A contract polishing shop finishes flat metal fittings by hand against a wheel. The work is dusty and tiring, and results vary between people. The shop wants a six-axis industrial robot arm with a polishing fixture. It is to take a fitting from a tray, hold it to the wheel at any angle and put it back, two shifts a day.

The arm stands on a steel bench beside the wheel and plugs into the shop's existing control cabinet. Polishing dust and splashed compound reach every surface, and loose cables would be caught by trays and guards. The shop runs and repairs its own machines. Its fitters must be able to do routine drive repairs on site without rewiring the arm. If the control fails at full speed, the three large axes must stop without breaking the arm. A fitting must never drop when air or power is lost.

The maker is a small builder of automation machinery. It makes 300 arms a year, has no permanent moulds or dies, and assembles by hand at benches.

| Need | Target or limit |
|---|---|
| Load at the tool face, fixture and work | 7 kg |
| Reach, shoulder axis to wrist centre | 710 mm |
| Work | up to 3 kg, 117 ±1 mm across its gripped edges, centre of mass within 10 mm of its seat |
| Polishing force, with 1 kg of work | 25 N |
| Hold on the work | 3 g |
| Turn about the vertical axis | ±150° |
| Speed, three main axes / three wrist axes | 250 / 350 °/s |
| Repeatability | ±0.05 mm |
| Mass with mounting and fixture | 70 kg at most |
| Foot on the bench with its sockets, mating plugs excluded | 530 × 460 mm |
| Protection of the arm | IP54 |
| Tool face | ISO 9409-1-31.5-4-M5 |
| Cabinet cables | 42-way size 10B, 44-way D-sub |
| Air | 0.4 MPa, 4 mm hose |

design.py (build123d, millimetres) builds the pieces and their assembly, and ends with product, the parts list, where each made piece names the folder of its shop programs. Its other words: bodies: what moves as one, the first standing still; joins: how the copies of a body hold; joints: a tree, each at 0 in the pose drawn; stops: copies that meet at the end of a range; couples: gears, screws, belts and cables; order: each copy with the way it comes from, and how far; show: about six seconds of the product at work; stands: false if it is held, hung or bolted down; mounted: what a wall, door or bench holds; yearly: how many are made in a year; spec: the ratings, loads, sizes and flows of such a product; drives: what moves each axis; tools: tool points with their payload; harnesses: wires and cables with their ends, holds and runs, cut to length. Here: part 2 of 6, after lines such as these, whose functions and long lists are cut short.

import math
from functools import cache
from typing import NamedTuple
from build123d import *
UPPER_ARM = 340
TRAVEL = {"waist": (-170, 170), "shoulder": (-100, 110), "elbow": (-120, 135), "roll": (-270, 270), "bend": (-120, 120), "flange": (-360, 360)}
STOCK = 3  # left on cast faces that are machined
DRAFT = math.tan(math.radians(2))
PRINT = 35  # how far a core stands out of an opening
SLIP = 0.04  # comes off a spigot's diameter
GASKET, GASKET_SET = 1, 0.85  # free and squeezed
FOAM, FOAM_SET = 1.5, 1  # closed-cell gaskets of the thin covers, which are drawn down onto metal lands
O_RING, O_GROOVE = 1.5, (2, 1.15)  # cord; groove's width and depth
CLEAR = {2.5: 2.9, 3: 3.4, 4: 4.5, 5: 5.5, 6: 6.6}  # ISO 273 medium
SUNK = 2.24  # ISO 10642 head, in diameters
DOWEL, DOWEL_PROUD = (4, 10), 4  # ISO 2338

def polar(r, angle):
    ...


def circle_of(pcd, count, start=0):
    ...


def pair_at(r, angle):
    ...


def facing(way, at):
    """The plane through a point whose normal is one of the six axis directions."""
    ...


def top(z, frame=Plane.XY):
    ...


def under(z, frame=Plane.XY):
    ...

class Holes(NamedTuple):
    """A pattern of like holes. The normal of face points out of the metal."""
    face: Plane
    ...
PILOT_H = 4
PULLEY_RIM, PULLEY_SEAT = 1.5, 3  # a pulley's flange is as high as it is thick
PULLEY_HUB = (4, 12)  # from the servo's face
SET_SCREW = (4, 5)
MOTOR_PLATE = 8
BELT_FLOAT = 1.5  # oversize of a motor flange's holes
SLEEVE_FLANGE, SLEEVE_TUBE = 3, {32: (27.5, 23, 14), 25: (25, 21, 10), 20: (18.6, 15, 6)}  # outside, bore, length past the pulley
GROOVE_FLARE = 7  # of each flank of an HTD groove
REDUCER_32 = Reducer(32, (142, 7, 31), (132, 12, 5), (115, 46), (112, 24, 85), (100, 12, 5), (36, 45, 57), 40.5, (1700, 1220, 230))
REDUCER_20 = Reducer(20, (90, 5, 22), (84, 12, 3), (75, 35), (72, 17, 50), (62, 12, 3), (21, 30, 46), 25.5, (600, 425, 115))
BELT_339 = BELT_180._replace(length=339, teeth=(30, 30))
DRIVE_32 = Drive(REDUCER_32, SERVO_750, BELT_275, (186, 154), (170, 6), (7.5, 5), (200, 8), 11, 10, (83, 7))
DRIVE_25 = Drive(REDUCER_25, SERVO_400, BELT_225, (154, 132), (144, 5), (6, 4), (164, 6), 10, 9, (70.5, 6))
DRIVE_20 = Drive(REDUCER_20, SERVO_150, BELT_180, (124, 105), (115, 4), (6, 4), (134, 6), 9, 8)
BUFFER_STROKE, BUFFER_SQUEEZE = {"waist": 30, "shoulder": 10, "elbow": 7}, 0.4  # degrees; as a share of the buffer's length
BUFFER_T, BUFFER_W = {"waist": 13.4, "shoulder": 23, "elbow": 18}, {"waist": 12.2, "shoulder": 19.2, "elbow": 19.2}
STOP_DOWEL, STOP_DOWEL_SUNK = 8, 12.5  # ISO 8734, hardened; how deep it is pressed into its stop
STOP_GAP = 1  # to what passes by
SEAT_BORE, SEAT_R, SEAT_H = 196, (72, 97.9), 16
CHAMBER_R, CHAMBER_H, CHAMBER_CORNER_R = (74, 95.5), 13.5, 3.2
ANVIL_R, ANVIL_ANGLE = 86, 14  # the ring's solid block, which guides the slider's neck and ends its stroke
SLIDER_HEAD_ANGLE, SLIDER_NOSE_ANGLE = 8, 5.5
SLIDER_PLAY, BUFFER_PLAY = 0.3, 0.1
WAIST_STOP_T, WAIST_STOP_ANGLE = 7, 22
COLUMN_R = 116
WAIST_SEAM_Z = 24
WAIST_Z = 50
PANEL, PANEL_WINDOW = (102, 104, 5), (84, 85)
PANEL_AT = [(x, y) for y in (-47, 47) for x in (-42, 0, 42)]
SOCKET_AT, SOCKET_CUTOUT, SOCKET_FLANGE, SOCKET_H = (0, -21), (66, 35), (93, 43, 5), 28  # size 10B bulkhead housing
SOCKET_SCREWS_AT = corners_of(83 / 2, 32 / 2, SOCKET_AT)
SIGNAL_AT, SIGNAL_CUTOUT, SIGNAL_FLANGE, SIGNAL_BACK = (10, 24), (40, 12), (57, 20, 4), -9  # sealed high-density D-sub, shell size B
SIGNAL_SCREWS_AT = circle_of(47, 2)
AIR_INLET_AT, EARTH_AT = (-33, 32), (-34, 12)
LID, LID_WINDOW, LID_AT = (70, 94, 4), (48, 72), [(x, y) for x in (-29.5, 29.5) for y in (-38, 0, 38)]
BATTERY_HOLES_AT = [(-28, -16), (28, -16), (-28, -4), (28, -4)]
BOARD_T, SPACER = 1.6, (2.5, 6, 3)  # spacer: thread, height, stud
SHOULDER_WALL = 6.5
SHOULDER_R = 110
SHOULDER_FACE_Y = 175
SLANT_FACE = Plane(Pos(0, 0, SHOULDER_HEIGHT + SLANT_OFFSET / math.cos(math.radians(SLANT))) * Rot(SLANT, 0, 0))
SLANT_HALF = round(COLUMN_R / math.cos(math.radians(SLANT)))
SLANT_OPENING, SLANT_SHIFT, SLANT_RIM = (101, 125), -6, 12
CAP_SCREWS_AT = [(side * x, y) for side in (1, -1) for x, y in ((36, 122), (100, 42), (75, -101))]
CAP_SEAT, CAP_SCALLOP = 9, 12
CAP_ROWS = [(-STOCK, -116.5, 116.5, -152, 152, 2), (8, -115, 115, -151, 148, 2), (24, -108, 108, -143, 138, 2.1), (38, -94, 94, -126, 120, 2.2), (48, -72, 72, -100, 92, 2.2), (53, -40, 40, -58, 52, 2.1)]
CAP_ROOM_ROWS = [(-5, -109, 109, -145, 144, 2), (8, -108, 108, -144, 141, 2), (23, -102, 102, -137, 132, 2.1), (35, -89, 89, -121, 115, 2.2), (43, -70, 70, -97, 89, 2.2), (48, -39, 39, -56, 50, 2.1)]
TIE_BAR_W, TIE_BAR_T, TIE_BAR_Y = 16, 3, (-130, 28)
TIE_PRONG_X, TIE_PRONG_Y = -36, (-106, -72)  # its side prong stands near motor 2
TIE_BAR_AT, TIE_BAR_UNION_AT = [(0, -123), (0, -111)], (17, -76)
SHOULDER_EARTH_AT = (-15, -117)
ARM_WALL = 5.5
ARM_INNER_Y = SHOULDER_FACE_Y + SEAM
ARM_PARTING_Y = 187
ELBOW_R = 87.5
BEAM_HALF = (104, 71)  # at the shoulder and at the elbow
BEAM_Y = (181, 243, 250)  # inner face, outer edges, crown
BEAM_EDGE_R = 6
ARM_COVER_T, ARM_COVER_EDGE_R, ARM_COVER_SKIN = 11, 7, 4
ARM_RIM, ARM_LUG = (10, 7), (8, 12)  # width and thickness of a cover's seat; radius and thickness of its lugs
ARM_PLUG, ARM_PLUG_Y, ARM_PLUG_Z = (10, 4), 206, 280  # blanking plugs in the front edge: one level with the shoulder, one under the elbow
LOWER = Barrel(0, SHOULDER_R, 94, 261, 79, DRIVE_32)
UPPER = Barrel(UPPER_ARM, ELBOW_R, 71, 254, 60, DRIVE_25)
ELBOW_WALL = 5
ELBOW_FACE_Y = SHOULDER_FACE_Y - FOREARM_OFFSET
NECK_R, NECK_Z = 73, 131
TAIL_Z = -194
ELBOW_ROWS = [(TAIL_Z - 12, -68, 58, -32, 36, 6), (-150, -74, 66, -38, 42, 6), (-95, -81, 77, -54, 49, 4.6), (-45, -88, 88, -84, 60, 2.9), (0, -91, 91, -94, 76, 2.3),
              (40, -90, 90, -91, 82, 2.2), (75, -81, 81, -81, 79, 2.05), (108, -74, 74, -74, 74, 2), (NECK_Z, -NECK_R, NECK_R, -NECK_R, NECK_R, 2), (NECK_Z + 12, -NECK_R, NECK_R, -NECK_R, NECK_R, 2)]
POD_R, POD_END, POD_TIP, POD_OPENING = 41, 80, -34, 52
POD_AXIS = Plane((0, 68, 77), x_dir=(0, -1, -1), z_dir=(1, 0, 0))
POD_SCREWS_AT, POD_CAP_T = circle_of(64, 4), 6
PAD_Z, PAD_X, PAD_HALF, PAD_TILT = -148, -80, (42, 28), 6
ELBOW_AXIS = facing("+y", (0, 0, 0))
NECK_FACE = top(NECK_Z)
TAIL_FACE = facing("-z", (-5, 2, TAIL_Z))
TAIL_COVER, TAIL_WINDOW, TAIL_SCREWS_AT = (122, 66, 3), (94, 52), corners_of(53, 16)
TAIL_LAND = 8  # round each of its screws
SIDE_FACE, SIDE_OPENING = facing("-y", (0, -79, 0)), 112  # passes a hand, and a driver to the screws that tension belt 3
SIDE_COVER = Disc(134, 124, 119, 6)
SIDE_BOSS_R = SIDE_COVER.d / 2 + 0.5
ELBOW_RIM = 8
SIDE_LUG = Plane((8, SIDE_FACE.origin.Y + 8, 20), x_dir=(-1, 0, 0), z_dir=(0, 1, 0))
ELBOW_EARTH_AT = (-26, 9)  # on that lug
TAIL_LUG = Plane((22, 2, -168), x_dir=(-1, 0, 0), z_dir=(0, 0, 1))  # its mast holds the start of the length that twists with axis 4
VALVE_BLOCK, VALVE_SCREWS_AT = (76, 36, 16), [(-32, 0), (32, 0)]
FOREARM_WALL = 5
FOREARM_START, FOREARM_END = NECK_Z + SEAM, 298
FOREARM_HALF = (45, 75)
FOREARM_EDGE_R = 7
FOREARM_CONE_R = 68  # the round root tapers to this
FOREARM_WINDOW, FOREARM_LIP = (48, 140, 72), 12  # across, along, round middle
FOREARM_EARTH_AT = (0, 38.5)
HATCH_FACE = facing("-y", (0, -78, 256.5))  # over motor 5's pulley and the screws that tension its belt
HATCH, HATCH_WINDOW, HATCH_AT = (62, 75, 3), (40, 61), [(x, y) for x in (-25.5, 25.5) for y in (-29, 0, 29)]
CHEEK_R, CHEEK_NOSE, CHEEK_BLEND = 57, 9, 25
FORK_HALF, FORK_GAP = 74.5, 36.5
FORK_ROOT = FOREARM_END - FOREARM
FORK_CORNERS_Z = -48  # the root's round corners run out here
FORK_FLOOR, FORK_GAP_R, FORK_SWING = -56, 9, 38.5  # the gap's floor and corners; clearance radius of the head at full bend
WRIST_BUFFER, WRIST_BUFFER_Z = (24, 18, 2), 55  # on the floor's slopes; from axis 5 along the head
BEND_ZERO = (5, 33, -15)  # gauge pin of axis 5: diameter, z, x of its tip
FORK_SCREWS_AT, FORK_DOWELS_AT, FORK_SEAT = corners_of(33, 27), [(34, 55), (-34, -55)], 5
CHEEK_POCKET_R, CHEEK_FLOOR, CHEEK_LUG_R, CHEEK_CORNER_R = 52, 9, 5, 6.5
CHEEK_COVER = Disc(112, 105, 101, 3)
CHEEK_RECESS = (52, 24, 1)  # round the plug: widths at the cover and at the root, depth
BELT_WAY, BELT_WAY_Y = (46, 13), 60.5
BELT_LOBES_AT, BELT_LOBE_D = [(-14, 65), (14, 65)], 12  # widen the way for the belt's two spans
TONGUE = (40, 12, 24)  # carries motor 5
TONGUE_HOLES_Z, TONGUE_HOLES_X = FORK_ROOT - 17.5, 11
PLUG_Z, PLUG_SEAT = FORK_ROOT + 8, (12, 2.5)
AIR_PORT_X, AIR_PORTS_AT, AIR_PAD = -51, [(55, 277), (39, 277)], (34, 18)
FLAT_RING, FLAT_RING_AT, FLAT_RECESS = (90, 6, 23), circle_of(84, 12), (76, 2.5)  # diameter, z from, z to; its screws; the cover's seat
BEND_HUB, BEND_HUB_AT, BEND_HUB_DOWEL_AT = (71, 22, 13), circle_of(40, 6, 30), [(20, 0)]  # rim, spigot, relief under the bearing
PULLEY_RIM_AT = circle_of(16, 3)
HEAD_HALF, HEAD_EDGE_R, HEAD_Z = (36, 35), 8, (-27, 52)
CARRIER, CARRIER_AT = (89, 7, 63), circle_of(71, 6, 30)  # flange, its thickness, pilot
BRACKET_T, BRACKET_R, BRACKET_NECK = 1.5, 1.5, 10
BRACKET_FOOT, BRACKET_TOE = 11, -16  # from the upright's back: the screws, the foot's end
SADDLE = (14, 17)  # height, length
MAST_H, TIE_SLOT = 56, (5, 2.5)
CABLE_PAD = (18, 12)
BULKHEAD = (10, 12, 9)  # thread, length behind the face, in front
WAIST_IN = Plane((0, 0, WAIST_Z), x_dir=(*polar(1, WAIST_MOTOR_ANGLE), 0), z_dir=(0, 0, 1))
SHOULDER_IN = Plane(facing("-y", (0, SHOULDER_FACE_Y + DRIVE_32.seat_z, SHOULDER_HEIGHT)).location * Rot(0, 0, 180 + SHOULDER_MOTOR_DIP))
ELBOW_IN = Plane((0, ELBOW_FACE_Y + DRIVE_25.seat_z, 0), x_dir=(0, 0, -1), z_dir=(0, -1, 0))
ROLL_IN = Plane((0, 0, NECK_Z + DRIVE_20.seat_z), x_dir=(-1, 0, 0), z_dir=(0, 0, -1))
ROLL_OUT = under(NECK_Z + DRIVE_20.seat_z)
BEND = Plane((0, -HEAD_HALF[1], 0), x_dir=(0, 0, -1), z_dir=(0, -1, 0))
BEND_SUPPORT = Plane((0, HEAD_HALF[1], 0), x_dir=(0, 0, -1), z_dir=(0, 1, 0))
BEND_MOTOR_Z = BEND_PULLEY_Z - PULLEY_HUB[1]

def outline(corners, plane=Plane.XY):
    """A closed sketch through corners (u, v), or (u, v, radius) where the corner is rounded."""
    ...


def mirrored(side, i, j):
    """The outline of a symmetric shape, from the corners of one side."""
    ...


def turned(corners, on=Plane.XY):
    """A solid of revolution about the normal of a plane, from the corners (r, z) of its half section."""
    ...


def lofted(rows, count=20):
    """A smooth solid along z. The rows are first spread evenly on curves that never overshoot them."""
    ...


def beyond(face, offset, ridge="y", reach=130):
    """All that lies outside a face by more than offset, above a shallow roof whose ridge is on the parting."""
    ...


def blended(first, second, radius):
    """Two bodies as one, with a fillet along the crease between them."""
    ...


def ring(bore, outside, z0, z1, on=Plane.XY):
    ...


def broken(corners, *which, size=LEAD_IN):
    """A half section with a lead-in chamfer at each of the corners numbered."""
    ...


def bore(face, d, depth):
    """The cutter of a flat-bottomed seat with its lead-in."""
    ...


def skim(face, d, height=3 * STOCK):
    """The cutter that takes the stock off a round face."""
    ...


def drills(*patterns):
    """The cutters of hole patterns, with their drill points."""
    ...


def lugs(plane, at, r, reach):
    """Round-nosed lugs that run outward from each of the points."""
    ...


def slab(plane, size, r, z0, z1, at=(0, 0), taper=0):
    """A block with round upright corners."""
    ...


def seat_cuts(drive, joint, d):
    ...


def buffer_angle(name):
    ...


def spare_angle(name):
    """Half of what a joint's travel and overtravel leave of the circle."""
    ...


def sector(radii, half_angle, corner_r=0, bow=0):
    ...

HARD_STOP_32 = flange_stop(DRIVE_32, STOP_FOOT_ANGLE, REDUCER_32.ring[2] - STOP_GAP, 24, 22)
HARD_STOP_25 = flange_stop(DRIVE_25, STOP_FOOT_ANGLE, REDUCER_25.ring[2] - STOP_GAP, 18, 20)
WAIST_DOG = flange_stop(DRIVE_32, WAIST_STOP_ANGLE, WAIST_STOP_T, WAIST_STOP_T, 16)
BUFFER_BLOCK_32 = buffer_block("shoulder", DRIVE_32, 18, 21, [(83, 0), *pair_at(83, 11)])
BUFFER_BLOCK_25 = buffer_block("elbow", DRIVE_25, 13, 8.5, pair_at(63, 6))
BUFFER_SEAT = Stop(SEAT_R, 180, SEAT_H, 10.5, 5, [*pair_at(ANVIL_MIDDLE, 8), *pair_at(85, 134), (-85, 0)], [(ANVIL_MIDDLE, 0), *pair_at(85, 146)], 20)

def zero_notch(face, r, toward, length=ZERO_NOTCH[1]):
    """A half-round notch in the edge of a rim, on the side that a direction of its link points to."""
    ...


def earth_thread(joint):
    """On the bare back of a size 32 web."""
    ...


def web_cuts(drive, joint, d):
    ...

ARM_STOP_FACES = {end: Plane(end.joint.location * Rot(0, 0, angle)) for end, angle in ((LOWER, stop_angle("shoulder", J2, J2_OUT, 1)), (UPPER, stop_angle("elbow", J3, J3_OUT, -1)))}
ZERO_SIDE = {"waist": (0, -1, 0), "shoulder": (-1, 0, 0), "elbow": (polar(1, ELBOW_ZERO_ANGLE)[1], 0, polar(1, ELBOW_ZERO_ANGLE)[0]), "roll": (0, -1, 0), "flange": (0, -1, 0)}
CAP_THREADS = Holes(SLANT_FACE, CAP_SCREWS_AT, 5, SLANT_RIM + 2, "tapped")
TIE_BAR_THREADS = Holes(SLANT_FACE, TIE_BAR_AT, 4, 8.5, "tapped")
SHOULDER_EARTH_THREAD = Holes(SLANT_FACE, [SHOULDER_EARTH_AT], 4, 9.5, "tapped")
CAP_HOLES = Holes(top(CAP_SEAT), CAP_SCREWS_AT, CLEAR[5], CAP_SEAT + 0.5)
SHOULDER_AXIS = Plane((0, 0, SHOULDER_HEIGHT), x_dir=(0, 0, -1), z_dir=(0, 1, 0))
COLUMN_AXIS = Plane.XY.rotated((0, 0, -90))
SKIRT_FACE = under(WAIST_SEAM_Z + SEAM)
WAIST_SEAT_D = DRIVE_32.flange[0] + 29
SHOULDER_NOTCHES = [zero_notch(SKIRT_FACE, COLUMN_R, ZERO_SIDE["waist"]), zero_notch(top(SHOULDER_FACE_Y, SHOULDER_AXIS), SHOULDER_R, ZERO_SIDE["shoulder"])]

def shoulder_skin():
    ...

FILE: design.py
@cache
def shoulder_core():
    wall_r, neck_r, seat = COLUMN_R - SHOULDER_WALL, DRIVE_32.flange[1] / 2 - STOCK, WAIST_Z + DRIVE_32.seat_z
    barrel_r, ring_y = SHOULDER_R - SHOULDER_WALL, SHOULDER_FACE_Y - DRIVE_32.seat
    with BuildPart() as part:
        add(turned([(0, WAIST_SEAM_Z - PRINT - 5), (wall_r, WAIST_SEAM_Z - PRINT), (wall_r, seat - STOCK, 2), (neck_r, seat - STOCK), (neck_r, seat + DRIVE_32.seat),
                    (wall_r, seat + DRIVE_32.seat, 5), (wall_r, 430), (0, 430)], COLUMN_AXIS))
        add(turned([(0, 0), (barrel_r + 2, 0), (barrel_r, ring_y, 5), (neck_r, ring_y), (neck_r, SHOULDER_FACE_Y + PRINT), (0, SHOULDER_FACE_Y + PRINT + 4)], SHOULDER_AXIS))
        split(bisect_by=SLANT_FACE.offset(-SLANT_RIM), keep=Keep.BOTTOM)
        with BuildSketch(SLANT_FACE.offset(-SLANT_RIM)):
            oval = [(SLANT_OPENING[0] * x, SLANT_OPENING[1] * y + SLANT_SHIFT) for x, y in circle_of(2, 8, 45)]
            with BuildLine():
                for k in range(0, 8, 2):
                    ThreePointArc(oval[k - 2], oval[k - 1], oval[k])
            make_face()
        extrude(amount=SLANT_RIM + PRINT + 5)
        extrude(lugs(SLANT_FACE.offset(-SLANT_RIM), [TIE_BAR_AT[1], SHOULDER_EARTH_AT], 10, 40), SLANT_RIM + STOCK, mode=Mode.SUBTRACT)
        add(beyond(SLANT_FACE, PRINT), mode=Mode.SUBTRACT)
    return part.part


def make_shoulder():
    with BuildPart() as part:
        add(shoulder_skin())
        add(shoulder_core(), mode=Mode.SUBTRACT)
        add([skim(SKIRT_FACE, 300), skim(SLANT_FACE, 340)], mode=Mode.SUBTRACT)
        add(seat_cuts(DRIVE_32, WAIST_IN, WAIST_SEAT_D), mode=Mode.SUBTRACT)
        add(seat_cuts(DRIVE_32, SHOULDER_IN, 2 * SHOULDER_R + 10), mode=Mode.SUBTRACT)
        add(drills(CAP_THREADS, TIE_BAR_THREADS, SHOULDER_EARTH_THREAD, *SHOULDER_NOTCHES), mode=Mode.SUBTRACT)
    return part.part


def shoulder_cover_core():
    with BuildPart() as part:
        add(lofted(CAP_ROOM_ROWS))
        split(bisect_by=top(-STOCK))
        extrude(lugs(top(-STOCK), CAP_SCREWS_AT, CAP_SCALLOP - 1, 20), 60, mode=Mode.SUBTRACT)
        for z, less in ((-STOCK, 4), (-PRINT / 2, 6)):
            with BuildSketch(top(z)):
                Ellipse(COLUMN_R - less, SLANT_HALF - less)
        loft(ruled=True)
    return part.part


def cap_scallops():
    return lugs(top(CAP_SEAT), CAP_SCREWS_AT, CAP_SCALLOP / 2, 24)


def make_shoulder_cover():
    with BuildPart() as part:
        add(lofted(CAP_ROWS))
        add(shoulder_cover_core(), mode=Mode.SUBTRACT)
        add(skim(under(0), 340), mode=Mode.SUBTRACT)
        extrude(cap_scallops(), CAP_ROWS[-1][0], mode=Mode.SUBTRACT)
        add(drills(CAP_HOLES), mode=Mode.SUBTRACT)
    return part.part


# ================================================================ upper arm
def beam(wall=0):
    """The tapered, crowned beam of the upper arm, or the room inside it."""
    inner, edge, crown = BEAM_Y[0] + wall, BEAM_Y[1] - wall, BEAM_Y[2] - wall
    with BuildPart() as part:
        for z, half in zip((0, UPPER_ARM), BEAM_HALF):
            wide, narrow = half - wall, half - wall - (edge - inner) * DRAFT
            with BuildSketch(top(z)) as sketch:
                with BuildLine():
                    Polyline((-narrow, edge), (-wide, inner), (wide, inner), (narrow, edge))
                    ThreePointArc((narrow, edge), (0, crown), (-narrow, edge))
                make_face()
                fillet(sketch.vertices(), BEAM_EDGE_R)
        loft(ruled=True)
    return part.part


def arm_barrel(end):
    inner, outer = ARM_INNER_Y - STOCK, end.cover_y + STOCK
    return turned([(0, inner), (end.r + 0.15, inner), (end.r + 0.4, ARM_PARTING_Y), (end.r - 1.4, end.cover_y - 5, 12), (end.cover_r + 1, end.cover_y - 1), (end.cover_r + 0.5, outer), (0, outer)], end.axis)


@cache
def arm_skin():
    return blended(blended(beam(), arm_barrel(LOWER), 4), arm_barrel(UPPER), 4)


@cache
def arm_core():
    with BuildPart() as part:
        add(beam(ARM_WALL))
        for end in (LOWER, UPPER):
            drive, face = end.drive, end.joint.origin.Y
            front, back, rim = face - STOCK, face + drive.web + STOCK, end.cover_y - ARM_RIM[1]
            mouth, room, hole, opening = drive.seal[0] / 2 - STOCK, end.r - ARM_WALL - 0.5, drive.reducer.output[2] / 2 - STOCK, end.cover_r - ARM_RIM[0]
            shelf = ARM_INNER_Y + drive.seal[1] + 4
            add(turned([(0, 0), (end.r - 0.5, 0), (end.r - 0.5, back, 5), (0, back)], end.axis), mode=Mode.SUBTRACT)
            add(turned([(0, ARM_INNER_Y - PRINT), (mouth - 2, ARM_INNER_Y - PRINT), (mouth, shelf), (room, shelf + 6), (room, front, 4), (hole, front), (hole, back), (room, back, 4),
                        (room, rim - 3, 7), (opening, rim), (opening - 2, end.cover_y + PRINT), (0, end.cover_y + PRINT)], end.axis))
            extrude(lugs(top(end.cover_y - ARM_LUG[1], end.axis), end.screws_at, ARM_LUG[0], 30), ARM_LUG[1] + STOCK, mode=Mode.SUBTRACT)
    return part.part


def arm_cover_threads(end):
    return Holes(top(end.cover_y, end.axis), end.screws_at, 5, ARM_LUG[1] + 2, "tapped")


def arm_stop_holes(end):
    return (BUFFER_BLOCK_25 if end.z else BUFFER_BLOCK_32).web_holes(ARM_STOP_FACES[end], end.drive.web + STOCK + 2)


def arm_notch(end):
    return zero_notch(under(ARM_INNER_Y, end.axis), end.r, ZERO_SIDE["elbow" if end.z else "shoulder"])


BEAM_TAPER = (BEAM_HALF[0] - BEAM_HALF[1]) / UPPER_ARM
ARM_PLUG_HOLES = [Holes(Plane((x, ARM_PLUG_Y, z), x_dir=(0, 1, 0), z_dir=(1, 0, lean)), [(0, 0)], ARM_PLUG[0], ARM_WALL + 3)
                  for x, z, lean in ((SHOULDER_R + 0.5, 0, 0), (BEAM_HALF[0] - BEAM_TAPER * ARM_PLUG_Z - 0.4, ARM_PLUG_Z, BEAM_TAPER))]


def make_upper_arm():
    with BuildPart() as part:
        add(arm_skin())
        add(arm_core(), mode=Mode.SUBTRACT)
        for end in (LOWER, UPPER):
            add(skim(top(end.cover_y, end.axis), 2 * end.r), mode=Mode.SUBTRACT)
            add(web_cuts(end.drive, end.joint, 2 * end.r + 10), mode=Mode.SUBTRACT)
            add(drills(arm_cover_threads(end), arm_notch(end), *arm_stop_holes(end)), mode=Mode.SUBTRACT)
        add(drills(earth_thread(LOWER.joint), *ARM_PLUG_HOLES), mode=Mode.SUBTRACT)
    return part.part


def arm_cover_section(end):
    hollow, depth = end.screw_r - 10, ARM_COVER_T - ARM_COVER_SKIN
    return broken([(0, depth), (hollow, depth, 2), (hollow, 0), (end.cover_r, 0), (end.cover_r, ARM_COVER_T, ARM_COVER_EDGE_R), (0, ARM_COVER_T)], 2, 3)


def arm_cover_holes(end):
    return Holes(top(ARM_COVER_T), end.screws_at, CLEAR[5], ARM_COVER_T + 0.5, head=(12, 5))


def make_arm_cover(end):
    with BuildPart() as part:
        add(turned(arm_cover_section(end)))
        add(drills(arm_cover_holes(end)), mode=Mode.SUBTRACT)
    return part.part


# ================================================================ elbow
MAST_HALF = REDUCER_20.output_at[0][1]  # half the distance of a cable mast's two screws
POD_FACE = top(POD_END, POD_AXIS)
TAIL_THREADS = Holes(top(FOAM_SET, TAIL_FACE), TAIL_SCREWS_AT, 4, FOAM_SET + ELBOW_RIM + 2, "tapped")
SIDE_THREADS = Holes(SIDE_FACE, SIDE_COVER.screws_at, 3, 7, "tapped")
SIDE_LUG_THREADS, TAIL_LUG_THREADS = (Holes(under(0, lug), [(-BRACKET_FOOT, side * MAST_HALF) for side in (1, -1)], 3, 8, "tapped") for lug in (SIDE_LUG, TAIL_LUG))
ELBOW_EARTH_THREAD = Holes(under(0, SIDE_LUG), [ELBOW_EARTH_AT], 4, 8.5, "tapped")
ELBOW_NOTCHES = [zero_notch(top(ELBOW_FACE_Y, ELBOW_AXIS), ELBOW_R, ZERO_SIDE["elbow"]), zero_notch(NECK_FACE, NECK_R, ZERO_SIDE["roll"])]
POD_THREADS = Holes(POD_FACE, POD_SCREWS_AT, 4, ELBOW_RIM + 2, "tapped")


@cache
def elbow_skin():
    end = ELBOW_FACE_Y + STOCK
    barrel = turned([(0, -10), (ELBOW_R, -10), (ELBOW_R, end), (0, end + 3)], ELBOW_AXIS)
    with BuildPart() as part:
        add(blended(lofted(ELBOW_ROWS), barrel, 8))
        add(turned([(0, POD_TIP), (POD_R - 30, POD_TIP), (POD_R + 0.5, -2, 5), (POD_R - 1.5, POD_END + STOCK), (0, POD_END + STOCK)], POD_AXIS))
        pad = Plane(Pos(PAD_X, 2, PAD_Z) * Rot(0, -90 - PAD_TILT, 0))
        for sunk, grown in ((0, -3), (2, 0), (14, 2)):
            with BuildSketch(pad.offset(-sunk)):
                Ellipse(PAD_HALF[0] + grown, PAD_HALF[1] + grown)
        loft(ruled=True)
        add(ring(0, 2 * SIDE_BOSS_R, -35, 20, SIDE_FACE))
        for face in (NECK_FACE, under(TAIL_Z), SIDE_FACE):
            add(beyond(face, STOCK, reach=NECK_R), mode=Mode.SUBTRACT)
    return part.part


@cache
def elbow_core():
    wall = ELBOW_WALL + 0.5
    rows = [(z, x0 + wall, x1 - wall, y0 + wall, y1 - wall, n) for z, x0, x1, y0, y1, n in ELBOW_ROWS]
    ring_y, ring_z, pod_r = ELBOW_FACE_Y - DRIVE_25.seat, NECK_Z - DRIVE_20.seat, POD_R - wall
    barrel_hole, neck_hole = DRIVE_25.flange[1] / 2 - STOCK, DRIVE_20.flange[1] / 2 - STOCK
    with BuildPart() as part:
        add(lofted(rows))
        for face in (top(ring_z), TAIL_FACE.offset(-ELBOW_RIM), SIDE_FACE.offset(-ELBOW_RIM - 2)):
            split(bisect_by=face, keep=Keep.BOTTOM)
        add(turned([(0, -5), (ELBOW_R - ELBOW_WALL, -5), (ELBOW_R - ELBOW_WALL, ring_y, 4), (barrel_hole, ring_y), (barrel_hole, ELBOW_FACE_Y + PRINT), (0, ELBOW_FACE_Y + PRINT + 3)], ELBOW_AXIS))
        add(turned([(0, ring_z - 5), (neck_hole, ring_z - 5), (neck_hole, NECK_Z + PRINT), (0, NECK_Z + PRINT + 3)]))
        add(turned([(0, POD_TIP + 6), (POD_R - 33, POD_TIP + 6), (pod_r, 1, 4), (pod_r - 1.5, POD_END - ELBOW_RIM, 3), (POD_OPENING / 2, POD_END - ELBOW_RIM),
                    (POD_OPENING / 2 - 2, POD_END + PRINT), (0, POD_END + PRINT)], POD_AXIS))
        with BuildSketch(under(TAIL_Z + ELBOW_RIM + 4)):
            x, y, at = TAIL_WINDOW[0] / 2, TAIL_WINDOW[1] / 2, TAIL_FACE.origin
            add(outline([(0, -at.Y - y), (at.X + x, -at.Y - y + 2, 12), (at.X + x, -at.Y + y - 2, 12), (0, -at.Y + y), (at.X - x, -at.Y + y - 2, 12), (at.X - x, -at.Y - y + 2, 12)]))
        extrude(amount=PRINT + 20)
        add(ring(0, SIDE_OPENING, -ELBOW_RIM - 10, PRINT + 5, SIDE_FACE))
        for face in (under(TAIL_Z), SIDE_FACE):
            add(beyond(face, PRINT, reach=NECK_R), mode=Mode.SUBTRACT)
        add([slab(SIDE_LUG, (56, 40), 4, -STOCK, 7, (-32, 0)), slab(TAIL_LUG, (40, 34), 4, -STOCK, 6, (-24, 0))], mode=Mode.SUBTRACT)
    return part.part


def lug_seat(lug):
    """Under a mast's foot and, on the side lug, under the earth terminal."""
    long, aside = (36, 10) if lug is SIDE_LUG else (21, 0)
    with BuildSketch(under(0, lug)) as sketch:
        with Locations((3 - long / 2, aside / 2)):
            RectangleRounded(long, 2 * MAST_HALF + 15 + aside, 4.5)
    return sketch.sketch


def tail_lands():
    with BuildSketch(TAIL_FACE) as sketch:
        with Locations(*TAIL_SCREWS_AT):
            Circle(TAIL_LAND / 2)
    return sketch.sketch


def make_elbow():
    with BuildPart() as part:
        add(elbow_skin())
        add(elbow_core(), mode=Mode.SUBTRACT)
        add([skim(TAIL_FACE, 170), skim(SIDE_FACE, SIDE_OPENING + 60), skim(POD_FACE, 2 * POD_R + 2, 20)], mode=Mode.SUBTRACT)
        extrude(tail_lands(), FOAM_SET)
        for lug in (SIDE_LUG, TAIL_LUG):
            extrude(lug_seat(lug), 10, mode=Mode.SUBTRACT)
        add(seat_cuts(DRIVE_25, ELBOW_IN, 2 * ELBOW_R + 10), mode=Mode.SUBTRACT)
        add(seat_cuts(DRIVE_20, ROLL_IN, 2 * NECK_R + 10), mode=Mode.SUBTRACT)
        add(drills(TAIL_THREADS, SIDE_THREADS, SIDE_LUG_THREADS, TAIL_LUG_THREADS, ELBOW_EARTH_THREAD, POD_THREADS, *ELBOW_NOTCHES), mode=Mode.SUBTRACT)
    return part.part


# ================================================================ forearm
AIR_PAD_FACE = facing("-x", (AIR_PORT_X, 0, 0))
AIR_PORT_THREADS = Holes(AIR_PAD_FACE, [(y, -z) for y, z in AIR_PORTS_AT], BULKHEAD[0], 16, "tapped")
AIR_PAD_AT = tuple(sum(v) / 2 for v in zip(*AIR_PORT_THREADS.at))
FOREARM_HOLES = [Holes(top(FOREARM_END), FORK_SCREWS_AT, 6, FOREARM_LIP + 2.5, "tapped"), Holes(top(FOREARM_END), FORK_DOWELS_AT, DOWEL[0], DOWEL[1] - DOWEL_PROUD, "reamed")]
FOREARM_EARTH_THREAD = Holes(under(-DRIVE_20.web, ROLL_OUT), [FOREARM_EARTH_AT], 4, DRIVE_20.web + 1.5, "tapped")
FOREARM_NOTCH = zero_notch(under(FOREARM_START), NECK_R, ZERO_SIDE["roll"])
FOREARM_LOBES = Holes(top(FOREARM_END), [(x, -y) for x, y in BELT_LOBES_AT], BELT_LOBE_D, FOREARM_LIP + 1, "flat")
HATCH_THREADS, HATCH_DEPTH = Holes(HATCH_FACE, HATCH_AT, 4, 9.5, "tapped"), 9


def forearm_box(wall, start, end):
    """The flat body, whose rear corners are rounded off toward the root."""
    x, y = FOREARM_HALF[0] - wall, FOREARM_HALF[1] - wall + 0.5 * bool(wall)
    edge = y - x * DRAFT * 0.6
    with BuildPart() as part:
        extrude(outline([(0, -y), (x, -edge, FOREARM_EDGE_R), (x, edge, FOREARM_EDGE_R), (0, y), (-x, edge, FOREARM_EDGE_R), (-x, -edge, FOREARM_EDGE_R)], top(start)), end - start)
        add(turned([(0, FOREARM_START + 4), (NECK_R - 3 - wall, FOREARM_START + 4), (79 - wall, 156, 40), (90 - wall, 215), (90, 330), (0, 330)]), mode=Mode.INTERSECT)
    return part.part


def forearm_root(wall=0):
    """The round root, flattened on both sides into a wedge that dies out near the wrist."""
    start, end = FOREARM_START - STOCK, FOREARM_END - 2
    with BuildPart() as part:
        add(turned([(0, start - 3), (NECK_R - wall, start), (FOREARM_CONE_R - wall, end), (0, end)], Plane.XY.rotated((0, 0, 90))))
        thick, thin = NECK_R + 3 - wall, FOREARM_HALF[0] - 1 - wall
        extrude(outline([(-thick, start - 5), (thick, start - 5), (thin, end + 1), (-thin, end + 1)], Plane.XZ), 100, both=True, mode=Mode.INTERSECT)
    return part.part


@cache
def forearm_skin():
    with BuildPart() as part:
        add(forearm_box(0, FOREARM_START, FOREARM_END + 10))
        add(forearm_root())
        add(slab(AIR_PAD_FACE, (AIR_PAD[0] + 3, AIR_PAD[1] + 3), 9, -9, STOCK - 1, AIR_PAD_AT, taper=6))
        pad, half, (_, seat, middle) = HATCH[1] / 2 + 1, HATCH[0] / 2 + 1, HATCH_FACE.origin
        for x, less in ((-half, half * DRAFT), (0, 0), (half, half * DRAFT)):
            with BuildSketch(facing("+x", (x, seat + 1, middle))):
                Rectangle(2 * (STOCK + 1 - less), 2 * (pad + 1 - less))
        loft(ruled=True)
        add(beyond(top(FOREARM_END), STOCK, reach=FOREARM_HALF[0]), mode=Mode.SUBTRACT)
    return part.part


@cache
def forearm_core():
    front, back = ROLL_OUT.origin.Z - STOCK, ROLL_OUT.origin.Z + DRIVE_20.web + STOCK
    mouth, hole, lip = DRIVE_20.seal[0] / 2 - STOCK, REDUCER_20.output[2] / 2 - STOCK, FOREARM_END - FOREARM_LIP
    x, y = FOREARM_WINDOW[0] / 2, FOREARM_WINDOW[1] / 2
    with BuildPart() as part:
        add(forearm_box(FOREARM_WALL, back - 5, FOREARM_END))
        add(forearm_root(FOREARM_WALL))
        for face in (under(back), top(lip)):
            split(bisect_by=face, keep=Keep.BOTTOM)
        add(turned([(0, FOREARM_START - PRINT - 3), (mouth, FOREARM_START - PRINT), (mouth, FOREARM_START + 13), (mouth - 2, front, 4), (hole, front), (hole, back + 2), (0, back + 2)]))
        with BuildSketch(top(lip)):
            add(outline([(0, -y), (x, 1 - y, 8), (x, y - 1, 8), (0, y), (-x, y - 1, 8), (-x, 1 - y, 8)]))
            Circle(FOREARM_WINDOW[2] / 2)
        extrude(amount=FOREARM_LIP + PRINT + 5)
        add(beyond(top(FOREARM_END), PRINT, reach=FOREARM_HALF[0]), mode=Mode.SUBTRACT)
    return part.part


def make_forearm():
    with BuildPart() as part:
        add(forearm_skin())
        add(forearm_core(), mode=Mode.SUBTRACT)
        add([skim(top(FOREARM_END), 200), slab(AIR_PAD_FACE, (AIR_PAD[0] + 6, AIR_PAD[1] + 6), 9, 0, 9, AIR_PAD_AT)], mode=Mode.SUBTRACT)
        add(web_cuts(DRIVE_20, ROLL_OUT, 2 * NECK_R + 10), mode=Mode.SUBTRACT)
        split(bisect_by=HATCH_FACE, keep=Keep.BOTTOM)
        extrude(HATCH_FACE * frame(HATCH_WINDOW, 9), -HATCH_DEPTH, mode=Mode.SUBTRACT)
        add(drills(*FOREARM_HOLES, AIR_PORT_THREADS, HATCH_THREADS, FOREARM_LOBES, FOREARM_EARTH_THREAD, FOREARM_NOTCH), mode=Mode.SUBTRACT)
    return part.part


# ================================================================ made pieces of the drives
def input_flange_section(drive, grooved=True):
    hole, rim, spigot = drive.reducer.cover[0] / 2, drive.flange[0] / 2, (drive.flange[1] - SLIP) / 2
    front, seat, back = drive.reducer.ring[2], drive.seat_z, drive.reducer.cover[1]
    groove = [(spigot, seat + 1), (spigot - O_GROOVE[1], seat + 1), (spigot - O_GROOVE[1], seat + 1 + O_GROOVE[0]), (spigot, seat + 1 + O_GROOVE[0])]
    return broken([(spigot, back), (hole, back), (hole, front), (rim, front), (rim, seat), (spigot, seat), *groove * grooved], 0, 2, 3)


def input_flange_holes(drive):
    """For the reducer's ring, the screws to the link, the motor flange, the dowel, and the hard stop's dowels."""
    r = drive.reducer
    face, through, rim = under(r.ring[2]), r.cover[1] - r.ring[2] + 2, drive.seat_z - r.ring[2]
    return [Holes(face, r.ring_holes.at, r.ring_bolts[2], through, "tapped"), Holes(face, drive.flange_at, CLEAR[drive.flange_bolts[1]], rim + 0.5),
            Holes(face, drive.leg_at, drive.leg[1], through, "tapped"), Holes(face, drive.dowel_at, DOWEL[0] + 0.1, rim + 0.5, "reamed"),
            *([Holes(face, [(-x, y) for x, y in pair_at(*drive.stop_dowels)], STOP_DOWEL + 0.1, rim + 0.2, "reamed")] if drive.stop_dowels else [])]


def make_input_flange(drive):
    with BuildPart() as part:
        add(turned(input_flange_section(drive)))
        add(drills(*input_flange_holes(drive)), mode=Mode.SUBTRACT)
    return part.part


def make_hard_stop(stop):
    """At the full squeeze its dowels bear with 125 MPa at most on the cast web, and 190 on the wrought flange."""
    with BuildPart() as part:
        extrude(stop.outline, stop.high)
        extrude(stop.scallops, stop.high, mode=Mode.SUBTRACT)
        add(drills(*stop.holes), mode=Mode.SUBTRACT)
    return part.part


SLIDER_NECK_ANGLE = ANVIL_ANGLE + BUFFER_STROKE["waist"]
SLIDER_ANGLE = SLIDER_NECK_ANGLE + SLIDER_HEAD_ANGLE
WAIST_STOP_H, SLIDER_H = (REDUCER_32.ring[2] - STOP_GAP - opposite for opposite in (SEAT_H, WAIST_STOP_T))
SLIDER_T = CHAMBER_H - SLIDER_PLAY
SEAT_SECTION = broken([(SEAT_R[0], 0), (SEAT_R[1], 0), (SEAT_R[1], SEAT_H), (SEAT_R[0], SEAT_H)], 1, 3)
SEAT_SCREW_HOLES = Holes(top(SEAT_H), BUFFER_SEAT.screws_at, CLEAR[BUFFER_SEAT.thread], SEAT_H + 0.5, head=(9, SEAT_H - BUFFER_SEAT.seat))


def waist_stop_nose():
    return sector(WAIST_DOG.radii, spare_angle("waist") - SLIDER_NOSE_ANGLE, 1)


def make_waist_stop():
    """Its foot passes over the slider's nose, and its own nose strikes it."""
    with BuildPart() as part:
        extrude(WAIST_DOG.outline, WAIST_STOP_T)
        extrude(waist_stop_nose(), WAIST_STOP_H)
        add(drills(*WAIST_DOG.holes), mode=Mode.SUBTRACT)
    return part.part


def necked(half_angle, neck_angle, play):
    """A length of the chambers, whose middle is narrowed to pass the anvil."""
    with BuildSketch() as sketch:
        add(sector((CHAMBER_R[0] + play, CHAMBER_R[1] - play), half_angle))
        add(sector((ANVIL_R - play, SEAT_R[1]), neck_angle), mode=Mode.SUBTRACT)
        fillet(sketch.vertices(), CHAMBER_CORNER_R)
    return sketch.sketch


def seat_chambers():
    return necked(SLIDER_ANGLE + buffer_angle("waist"), ANVIL_ANGLE, 0)


def seat_slot():
    return sector((CHAMBER_R[0], ANVIL_R), SLIDER_NOSE_ANGLE + BUFFER_STROKE["waist"] + 2, CHAMBER_CORNER_R)


def make_buffer_seat():
    """Shuts slider and buffers in against the web, so that the one cannot tip and the others cannot buckle. A spent buffer fills 95% of its chamber, whose outer wall the base's bore backs."""
    with BuildPart() as part:
        add(turned(SEAT_SECTION))
        extrude(seat_chambers(), CHAMBER_H, dir=(0, 0, 1), mode=Mode.SUBTRACT)
        extrude(seat_slot(), SEAT_H, mode=Mode.SUBTRACT)
        add(drills(SEAT_SCREW_HOLES, BUFFER_SEAT.holes[1]), mode=Mode.SUBTRACT)
    return part.part


def slider_outline():
    return necked(SLIDER_ANGLE, SLIDER_NECK_ANGLE, SLIDER_PLAY)


def slider_nose():
    return sector((CHAMBER_R[0] + SLIDER_PLAY, ANVIL_R - SLIDER_PLAY), SLIDER_NOSE_ANGLE, 1)


def make_waist_slider():
    """It runs in grease. One head pushes a buffer; the other leaves its own, and meets the anvil with the waist at 201 degrees."""
    with BuildPart() as part:
        extrude(slider_outline(), SLIDER_T, dir=(0, 0, 1))
        extrude(slider_nose(), SLIDER_H)
    return part.part


def buffer_outline(name):
    """The waist's is bowed: its ends lie on the chamber's inner wall, in line with the slider's neck, and its middle on the outer."""
    if name == "waist":
        inner, outer = CHAMBER_R[0] + BUFFER_PLAY, CHAMBER_R[1] - BUFFER_PLAY
        return sector((inner, inner + BUFFER_W[name]), buffer_angle(name) / 2, CHAMBER_CORNER_R, outer - inner - BUFFER_W[name])
    middle = sum({"shoulder": HARD_STOP_32, "elbow": HARD_STOP_25}[name].radii) / 2
    return sector((middle - BUFFER_W[name] / 2, middle + BUFFER_W[name] / 2), buffer_angle(name) / 2, 1)


def make_buffer(name):
    return sheet(buffer_outline(name), BUFFER_T[name])


def servo_outline(servo):
    with BuildSketch() as sketch:
        Rectangle(servo.frame, servo.frame)
        Circle(servo.corner_d / 2, mode=Mode.INTERSECT)
    return sketch.sketch


def motor_flange_legs(drive):
    with BuildSketch(top(drive.reducer.cover[1])) as sketch:
        for a, b in (drive.leg_at[:2], drive.leg_at[2:]):
            with Locations(((a[0] + b[0]) / 2, (a[1] + b[1]) / 2)):
                SlotCenterToCenter(math.dist(a, b), 2 * drive.leg[0], rotation=math.degrees(math.atan2(b[1] - a[1], b[0] - a[0])))
    return sketch.sketch


def motor_flange_outline(drive):
    """The servo's square, with an ear over each leg."""
    middle, half, r = drive.belt.centres, drive.servo.frame / 2, drive.leg[0]
    near, far = drive.leg_at[:2]
    out, corner = polar(r, 60), math.sqrt((drive.servo.corner_d / 2) ** 2 - half ** 2)
    side = [(middle + half, corner), (middle + corner, half), (near[0] + r / math.cos(math.radians(15)) * math.cos(math.radians(45)), near[1] + r / math.cos(math.radians(15)) * math.sin(math.radians(45))),
            (far[0] + out[0], far[1] + out[1]), (far[0] - r, far[1]), (far[0] - r, far[1] - r), (middle - half, half / 2, 9)]
    with BuildSketch(top(drive.motor_z)) as sketch:
        add(mirrored(side, 1, -1))
        with Locations(*drive.leg_at):
            Circle(r)
    return sketch.sketch

def motor_flange_holes(drive):
    face, servo = top(drive.motor_z), drive.servo
    return [Holes(face, drive.leg_at, drive.leg[1] + BELT_FLOAT, drive.motor_z - drive.reducer.cover[1] + 0.5),
            Holes(face, [(x + drive.belt.centres, y) for x, y in servo.holes.at], servo.bolts[1], MOTOR_PLATE + 2, "tapped")]


def make_motor_flange(drive):
    with BuildPart() as part:
        extrude(motor_flange_outline(drive), -MOTOR_PLATE)
        extrude(motor_flange_legs(drive), drive.motor_z - drive.reducer.cover[1] - MOTOR_PLATE)
        add(bore(Plane(drive.motor), drive.servo.pilot, MOTOR_PLATE), mode=Mode.SUBTRACT)
        add(drills(*motor_flange_holes(drive)), mode=Mode.SUBTRACT)
    return part.part


def groove_flank(belt, which):
    """One side of a groove on the x axis: where its tip radius leaves the rim, the two ends of its flared flank, and the centres of tip and bottom."""
    (bottom, depth, tip), r = belt.groove, belt.radius(which)
    along, across, root = Vector(polar(1, GROOVE_FLARE)), Vector(polar(1, GROOVE_FLARE + 90)), Vector(r - depth + bottom, 0)
    beside = root + across * (bottom + tip)
    centre = beside + along * (math.sqrt((r - tip) ** 2 - beside.dot(across) ** 2) - beside.dot(along))
    return [(p.X, p.Y) for p in (centre.normalized() * r, centre - across * tip, root + across * bottom, centre, root)]


def pulley_grooves(belt, which, z):
    rim, high, low, _, root = groove_flank(belt, which)
    out = belt.radius(which) + 0.5
    with BuildSketch() as groove:
        with BuildLine():
            Polyline((out, 0), (out, rim[1]), rim)
            TangentArc(high, rim, tangent=polar(1, GROOVE_FLARE))
            Line(high, low)
            mirror(about=Plane.XZ)
            ThreePointArc(low, (root[0] - belt.groove[0], 0), (low[0], -low[1]))
        make_face()
    with BuildSketch(top(z)) as sketch:
        with PolarLocations(0, belt.teeth[which]):
            add(groove.sketch)
    return sketch.sketch


def input_pulley_section(drive):
    (hollow, shaft, _), belt = drive.reducer.shaft, drive.belt
    hole, r, end = hollow / 2 - 0.5, belt.radius(0), PULLEY_RIM + belt.face
    return broken([(hole, 0), (shaft / 2, 0), (shaft / 2, -PULLEY_SEAT), (r + PULLEY_RIM, -PULLEY_SEAT), (r + PULLEY_RIM, PULLEY_RIM - 0.5), (r, PULLEY_RIM - 0.5), (r, end), (hole, end)], 2, 6, size=0.3)


def input_pulley_holes(drive):
    end = PULLEY_RIM + drive.belt.face
    return Holes(top(end), circle_of(drive.reducer.shaft_pcd, 6), CLEAR[3], end + 0.5)


def make_input_pulley(drive):
    with BuildPart() as part:
        add(turned(input_pulley_section(drive)))
        extrude(pulley_grooves(drive.belt, 0, PULLEY_RIM), drive.belt.face, mode=Mode.SUBTRACT)
        add(drills(input_pulley_holes(drive)), mode=Mode.SUBTRACT)
    return part.part


def motor_pulley_section(drive):
    hole, hub, r, teeth = drive.servo.shaft[0] / 2, round(drive.servo.key[1]) + SET_SCREW[1], drive.belt.radius(1), -PULLEY_HUB[1] - PULLEY_RIM
    rim = min(r + PULLEY_RIM, drive.servo.pilot / 2 - 0.1)
    return broken([(hole, -PULLEY_HUB[0]), (hub, -PULLEY_HUB[0]), (hub, -PULLEY_HUB[1]), (rim, -PULLEY_HUB[1]), (rim, teeth + 0.3), (r, teeth + 0.3),
                   (r, teeth - drive.belt.face), (hole, teeth - drive.belt.face)], 0, 1, 6, size=0.3)


def set_screw_hole(drive):
    return Holes(facing("+x", (round(drive.servo.key[1]) + SET_SCREW[1], 0, -sum(PULLEY_HUB) / 2)), [(0, 0)], SET_SCREW[0], SET_SCREW[1] + 3.5, "tapped")


def make_motor_pulley(drive):
    """Drawn on its servo's face: the flange is on the side opposite to the input pulley's."""
    with BuildPart() as part:
        add(turned(motor_pulley_section(drive)))
        extrude(pulley_grooves(drive.belt, 1, -PULLEY_HUB[1] - PULLEY_RIM), -drive.belt.face, mode=Mode.SUBTRACT)
        Box(drive.servo.key[2], drive.servo.key[0], 100, align=(Align.MIN, Align.CENTER, Align.CENTER), mode=Mode.SUBTRACT)
        add(drills(set_screw_hole(drive)), mode=Mode.SUBTRACT)
    return part.part


def sleeve_section(drive):
    (_, shaft, end), (outside, inside, past) = drive.reducer.shaft, SLEEVE_TUBE[drive.reducer.size]
    r, hole, foot, tip = outside / 2, inside / 2, -PILOT_H - SLEEVE_FLANGE, end + PULLEY_RIM + drive.belt.face + past
    return broken([(hole, foot), (shaft / 2 + 9, foot), (shaft / 2 + 9, -PILOT_H), (r, -PILOT_H), (r, tip), (hole, tip)], 0, 4, 5, size=0.6)


def sleeve_holes(drive):
    return Holes(under(-PILOT_H - SLEEVE_FLANGE), drive.reducer.sleeve_at, CLEAR[3], SLEEVE_FLANGE + 0.5)


def make_cable_sleeve(drive):
    with BuildPart() as part:
        add(turned(sleeve_section(drive)))
        add(drills(sleeve_holes(drive)), mode=Mode.SUBTRACT)
    return part.part


# ================================================================ sheet pieces
def sheet(shape, t, *holes):
    """A flat piece: its outline, less groups of holes (diameter, points)."""
    with BuildPart() as part:
        with BuildSketch():
            add(shape)
            for d, at in holes:
                with Locations(*at):
                    Circle(d / 2, mode=Mode.SUBTRACT)
        extrude(amount=t)
    return part.part


def annulus(outside, inside, at=(), lug_r=0):
    with BuildSketch() as sketch:
        Circle(outside / 2)
        Circle(inside / 2, mode=Mode.SUBTRACT)
        if at:
            add(lugs(Plane.XY, at, lug_r, 20))
            Circle(outside / 2, mode=Mode.INTERSECT)
    return sketch.sketch


def frame(size, r, window=None, window_r=0, at=(0, 0)):
    with BuildSketch() as sketch:
        RectangleRounded(*size[:2], r)
        if window:
            with Locations(at):
                RectangleRounded(*window, window_r, mode=Mode.SUBTRACT)
    return sketch.sketch


def bracket_half(drive):
    return round(drive.reducer.output_at[0][1]) + 6


def bracket_holes(drive):
    return Holes(top(BRACKET_T), [(-BRACKET_FOOT, side * drive.reducer.output_at[0][1]) for side in (1, -1)], CLEAR[drive.reducer.output_bolts[2]], BRACKET_T)


def bracket_place(drive):
    """On a web, under the two output screws that lie nearest to the cable's way."""
    return under(-drive.web).location * Pos(drive.reducer.output_at[0][0] + BRACKET_FOOT, 0)


def make_cable_saddle(drive):
    """A Z of sheet. The harness lies on its tongue, and the T at the tip keeps the tie on."""
    t, r, (high, long), toe = BRACKET_T, BRACKET_R, SADDLE, BRACKET_TOE
    with BuildPart() as part:
        extrude(outline([(toe, 0), (0, 0, r + t), (0, high - t, r), (long, high - t), (long, high), (-t, high, r + t), (-t, t, r), (toe, t)], Plane.XZ), bracket_half(drive), both=True)
        with Locations(*[(long - 7, side * (BRACKET_NECK / 2 + 15), high) for side in (1, -1)]):
            Box(6, 30, 4 * t, mode=Mode.SUBTRACT)
        add(drills(bracket_holes(drive)), mode=Mode.SUBTRACT)
    return part.part


def make_cable_mast():
    t, r, toe = BRACKET_T, BRACKET_R, BRACKET_TOE
    with BuildPart() as part:
        extrude(outline([(toe, 0), (0, 0, r + t), (0, MAST_H), (-t, MAST_H), (-t, t, r), (toe, t)], Plane.XZ), bracket_half(DRIVE_20), both=True)
        for side in (1, -1):
            with Locations((0, side * (BRACKET_NECK / 2 + 15), MAST_H / 2 + 3)):
                Box(4 * t, 30, MAST_H - 14, mode=Mode.SUBTRACT)
            with Locations((0, side * (BRACKET_NECK / 2 + 17), MAST_H)):
                Box(4 * t, 30, 10, mode=Mode.SUBTRACT)
        with Locations((0, 0, MAST_H - 14)):
            Box(4 * t, *TIE_SLOT, mode=Mode.SUBTRACT)
        add(drills(bracket_holes(DRIVE_20)), mode=Mode.SUBTRACT)
    return part.part


TIE_BAR_UNION_THREAD = Holes(top(TIE_BAR_T), [TIE_BAR_UNION_AT], BULKHEAD[0], TIE_BAR_T + 4, "tapped")


def tie_bar_blank():
    wide, neck, (start, end), (root, tip), (x, y) = TIE_BAR_W / 2, BRACKET_NECK / 2, TIE_BAR_Y, TIE_PRONG_Y, TIE_BAR_UNION_AT
    side = [(wide, -14), (neck, -12), (neck, -4), (wide, -4), (wide, 0, 2)]
    tee = lambda x0, y0: [(x0 + i * u, y0 + v, *radius) for i in (1, -1) for u, v, *radius in side[::i]]
    ear = [(wide, y - wide, 3), (x + wide, y - wide, 5), (x + wide, y + wide, 5), (wide, y + wide, 3)]
    prong = [(-wide, root + TIE_BAR_W, 3), (TIE_PRONG_X + wide, root + TIE_BAR_W, 3), *tee(TIE_PRONG_X, tip), (TIE_PRONG_X - wide, root, 8), (-wide, root, 3)]
    return sheet(outline([(-wide, start, 2), (wide, start, 2), *ear, *tee(0, end), *prong]), TIE_BAR_T, (CLEAR[4], TIE_BAR_AT))


def make_tie_bar():
    """Its prong holds the base's harness, and its tip the arm's. Their plug pairs lie between, and their hoses meet in a union in its ear."""
    with BuildPart() as part:
        add(tie_bar_blank())
        add(drills(TIE_BAR_UNION_THREAD), mode=Mode.SUBTRACT)
    return part.part


def make_cable_pad():
    """Stands past a bracket's edges, and keeps them off the harness."""
    return sheet(frame(CABLE_PAD, 2), GASKET)


def make_pulley_rim():
    return sheet(annulus(round(2 * (BELT_339.radius(0) + PULLEY_RIM)), 8), 1, (CLEAR[3], PULLEY_RIM_AT))


PANEL_HOLES = [Holes(top(PANEL[2]), [*SOCKET_SCREWS_AT, EARTH_AT], 4, PANEL[2] + 2, "tapped"), Holes(facing("+z", (*SIGNAL_AT, PANEL[2])), SIGNAL_SCREWS_AT, 3, PANEL[2] + 2, "tapped"),
               Holes(top(PANEL[2]), [AIR_INLET_AT], BULKHEAD[0], PANEL[2] + 4, "tapped"), Holes(top(PANEL[2]), PANEL_AT, CLEAR[4], PANEL[2] + 1)]


def panel_blank():
    with BuildSketch() as sketch:
        add(frame(PANEL, 5, SOCKET_CUTOUT, 2, SOCKET_AT))
        with Locations(SIGNAL_AT):
            RectangleRounded(*SIGNAL_CUTOUT, 2, mode=Mode.SUBTRACT)
    return sheet(sketch.sketch, PANEL[2])


def make_connector_panel():
    with BuildPart() as part:
        add(panel_blank())
        add(drills(*PANEL_HOLES), mode=Mode.SUBTRACT)
    return part.part


def make_panel_gasket():
    return sheet(frame((PANEL[0] + 1, PANEL[1] + 1), 5, (PANEL_WINDOW[0], PANEL_WINDOW[1] - 2), 4.5), GASKET, (CLEAR[4], PANEL_AT))


LID_SPACER_THREADS = Holes(top(LID[2]), [(y, x) for x, y in BATTERY_HOLES_AT], SPACER[0], LID[2] + 2, "tapped")


def lid_blank():
    return sheet(frame(LID, 6), LID[2], (CLEAR[4], LID_AT))


def make_battery_lid():
    """Carries the battery board, so that the cell is changed without opening the connector panel."""
    with BuildPart() as part:
        add(lid_blank())
        add(drills(LID_SPACER_THREADS), mode=Mode.SUBTRACT)
    return part.part


def make_lid_gasket():
    return sheet(frame(LID, 6, LID_WINDOW, 6.5), GASKET, (CLEAR[4], LID_AT))


def make_forearm_cover():
    return sheet(frame(HATCH, 8), HATCH[2], (CLEAR[4], HATCH_AT))


def make_forearm_gasket():
    return sheet(frame(HATCH, 8, HATCH_WINDOW, 9), GASKET, (CLEAR[4], HATCH_AT))


def make_tail_cover():
    return sheet(frame(TAIL_COVER, 15), TAIL_COVER[2], (CLEAR[4], TAIL_SCREWS_AT + VALVE_SCREWS_AT))


def make_tail_gasket():
    return sheet(frame(TAIL_COVER, 15, TAIL_WINDOW, 12), FOAM, (TAIL_LAND + 0.4, TAIL_SCREWS_AT))


def make_shoulder_gasket():
    with BuildSketch() as sketch:
        Ellipse(COLUMN_R - 1, SLANT_HALF - 1)
        with Locations((0, SLANT_SHIFT)):
            Ellipse(*SLANT_OPENING, mode=Mode.SUBTRACT)
    return sheet(sketch.sketch, GASKET, (CLEAR[5], CAP_SCREWS_AT))


def make_arm_gasket(end):
    return sheet(annulus(2 * end.cover_r - 1, 2 * (end.cover_r - ARM_RIM[0]), end.screws_at, ARM_LUG[0]), GASKET, (CLEAR[5], end.screws_at))


def make_disc_gasket(disc):
    return sheet(annulus(disc.d, disc.land), FOAM)


POD_CAP_SECTION = broken([(0, -3), (POD_OPENING / 2 - 2.5, -3), (POD_OPENING / 2 - 2.5, 0), (POD_R - 2, 0), (POD_R - 2, POD_CAP_T, 3), (0, POD_CAP_T)], 1)
POD_CAP_HOLES = [Holes(top(POD_CAP_T), POD_SCREWS_AT, CLEAR[4], POD_CAP_T + 0.5), Holes(top(POD_CAP_T), [(0, 0)], 5, POD_CAP_T + 5, "tapped")]


def make_pod_cap():
    """Closes the pod under the elbow, and takes the silencer through which the valves exhaust."""
    with BuildPart() as part:
        add(turned(POD_CAP_SECTION))
        add(drills(*POD_CAP_HOLES), mode=Mode.SUBTRACT)
    return part.part


def make_pod_gasket():
    return sheet(annulus(2 * POD_R - 4, POD_OPENING), GASKET, (CLEAR[4], POD_SCREWS_AT))


# ================================================================ wrist fork, drawn about the wrist centre
CHEEK_TOP = FORK_HALF - HEAD_HALF[1]
TONGUE_Y = -HEAD_HALF[1] - BEND_MOTOR_Z + TONGUE[1] / 2
FORK_SCREW_HOLES = Holes(under(FORK_ROOT), FORK_SCREWS_AT, CLEAR[6], FORK_SEAT + 1)
FORK_SPOT_FACES = Holes(top(FORK_FLOOR + 2), FORK_SCREWS_AT, 14, FORK_FLOOR + 2 - FORK_ROOT - FORK_SEAT, "flat")
FORK_DOWEL_HOLES = Holes(under(FORK_ROOT), [(x, -y) for x, y in FORK_DOWELS_AT], DOWEL[0] + 0.1, DOWEL_PROUD + 1, "reamed")
TONGUE_THREADS = Holes(top(BEND_MOTOR_Z, BEND), [(-TONGUE_HOLES_Z, side * TONGUE_HOLES_X) for side in (1, -1)], 4, TONGUE[1] + 1.5, "tapped")
FLAT_RING_THREADS = Holes(top(FLAT_RING[1], BEND), FLAT_RING_AT, 3, 6, "tapped")
CARRIER_THREADS = Holes(top(CHEEK_FLOOR, BEND_SUPPORT), CARRIER_AT, 4, 9, "tapped")
BEND_ZERO_GROOVE = Holes(facing("-x", (-CHEEK_R - 2, (FORK_GAP + HEAD_HALF[1]) / 2, BEND_ZERO[1])), [(0, 0)], BEND_ZERO[0], CHEEK_R + 2 + BEND_ZERO[2])


def fork_profile(root=FORK_ROOT):
    """Seen along axis 5: the round cheek on its root."""
    with BuildSketch(Plane.XZ) as sketch:
        with Locations((0, CHEEK_NOSE / 2)):
            SlotCenterToCenter(CHEEK_NOSE, 2 * CHEEK_R, rotation=90)
        with Locations((0, root / 2)):
            Rectangle(2 * FOREARM_HALF[0], -root)
        fillet(sketch.vertices().filter_by_position(Axis.Y, FORK_ROOT + 1, -1), CHEEK_BLEND)
    return sketch.sketch


def fork_roof(x):
    """Height of the gap's floor, which falls away to clear the head at full bend."""
    bend = math.radians(TRAVEL["bend"][1])
    return min(FORK_FLOOR, (abs(x) * math.cos(bend) - FORK_SWING) / math.sin(bend))


FORK_RIDGE = (FORK_FLOOR * math.sin(math.radians(TRAVEL["bend"][1])) + FORK_SWING) / math.cos(math.radians(TRAVEL["bend"][1]))


def fork_gap(x):
    return outline([(-FORK_GAP, fork_roof(x), FORK_GAP_R), (FORK_GAP, fork_roof(x), FORK_GAP_R), (FORK_GAP, 90), (-FORK_GAP, 90)], facing("+x", (x, 0, 0)))


def cheek_pocket(side):
    with BuildSketch(top(CHEEK_FLOOR, side)) as sketch:
        Circle(CHEEK_POCKET_R)
        add(lugs(Plane.XY, CHEEK_COVER.screws_at, CHEEK_LUG_R, 20), mode=Mode.SUBTRACT)
        offset(amount=-CHEEK_CORNER_R)
        offset(amount=CHEEK_CORNER_R)
    return sketch.sketch


def cheek_recess(side):
    wide, narrow, _ = CHEEK_RECESS
    with BuildSketch(top(CHEEK_TOP, side)) as sketch:
        add(mirrored([(CHEEK_POCKET_R - 4, wide / 2), (-FORK_ROOT - 1.5, narrow / 2)], 1, -1))
        Circle(CHEEK_R, mode=Mode.SUBTRACT)
        fillet(sketch.vertices(), 3.5)
    return sketch.sketch


def cheek_holes(side):
    """For the cover and for the inspection plug."""
    return [Holes(top(CHEEK_TOP, side), CHEEK_COVER.screws_at, 3, 8.5, "tapped"), Holes(top(CHEEK_TOP, side), [(-PLUG_Z, 0)], 5, 9.5, "tapped", head=PLUG_SEAT)]


def belt_ways():
    with BuildSketch(top(FORK_ROOT)) as sketch:
        with Locations((0, BELT_WAY_Y), (0, -BELT_WAY_Y)):
            RectangleRounded(*BELT_WAY, 6.2)
    return sketch.sketch


BELT_WAY_END = -42
FORK_LOBES = Holes(under(FORK_ROOT), BELT_LOBES_AT, BELT_LOBE_D, BELT_WAY_END - FORK_ROOT, "flat")
# Bores along axis 5: diameter and mouth.
CHEEK_BORES = {"belt": (BEND_HUB[0] + 2, FLAT_RING[1]), "cable": (CARRIER[2], CHEEK_FLOOR)}


def make_wrist_fork():
    with BuildPart() as part:
        extrude(fork_profile(), FORK_HALF, both=True)
        with BuildSketch(top(FORK_ROOT)):
            Rectangle(200, 200)
            RectangleRounded(2 * FOREARM_HALF[0], 2 * FORK_HALF, FOREARM_EDGE_R, mode=Mode.SUBTRACT)
        extrude(amount=FORK_CORNERS_Z - FORK_ROOT, mode=Mode.SUBTRACT)
        loft([fork_gap(x) for x in (-70, -FORK_RIDGE, FORK_RIDGE, 70)], ruled=True, mode=Mode.SUBTRACT)
        add(slab(Plane.XY, TONGUE, 2, FORK_ROOT - TONGUE[2], FORK_ROOT, (0, TONGUE_Y)))
        extrude(belt_ways(), BELT_WAY_END - FORK_ROOT, mode=Mode.SUBTRACT)
        add(ring(0, FLAT_RING[0], FLAT_RING[1], CHEEK_FLOOR, BEND), mode=Mode.SUBTRACT)
        for side, (d, mouth) in zip((BEND, BEND_SUPPORT), CHEEK_BORES.values()):
            extrude(cheek_pocket(side), CHEEK_TOP, mode=Mode.SUBTRACT)
            extrude(cheek_recess(side), -CHEEK_RECESS[2], mode=Mode.SUBTRACT)
            add([bore(top(mouth, side), d, mouth), *drills(*cheek_holes(side))], mode=Mode.SUBTRACT)
        add(drills(FORK_SCREW_HOLES, FORK_SPOT_FACES, FORK_DOWEL_HOLES, FORK_LOBES, TONGUE_THREADS, FLAT_RING_THREADS, CARRIER_THREADS, BEND_ZERO_GROOVE), mode=Mode.SUBTRACT)
    return part.part


def make_wrist_buffer():
    return sheet(frame(WRIST_BUFFER, 2), WRIST_BUFFER[2])


def disc_section(disc):
    return [(0, -FOAM_SET), (disc.land / 2, -FOAM_SET), (disc.land / 2, 0), (disc.d / 2, 0), (disc.d / 2, disc.t, 1.5), (0, disc.t)]


def disc_holes(disc):
    return Holes(top(disc.t), disc.screws_at, CLEAR[3], disc.t + FOAM_SET + 0.2, sunk=SUNK * 3)
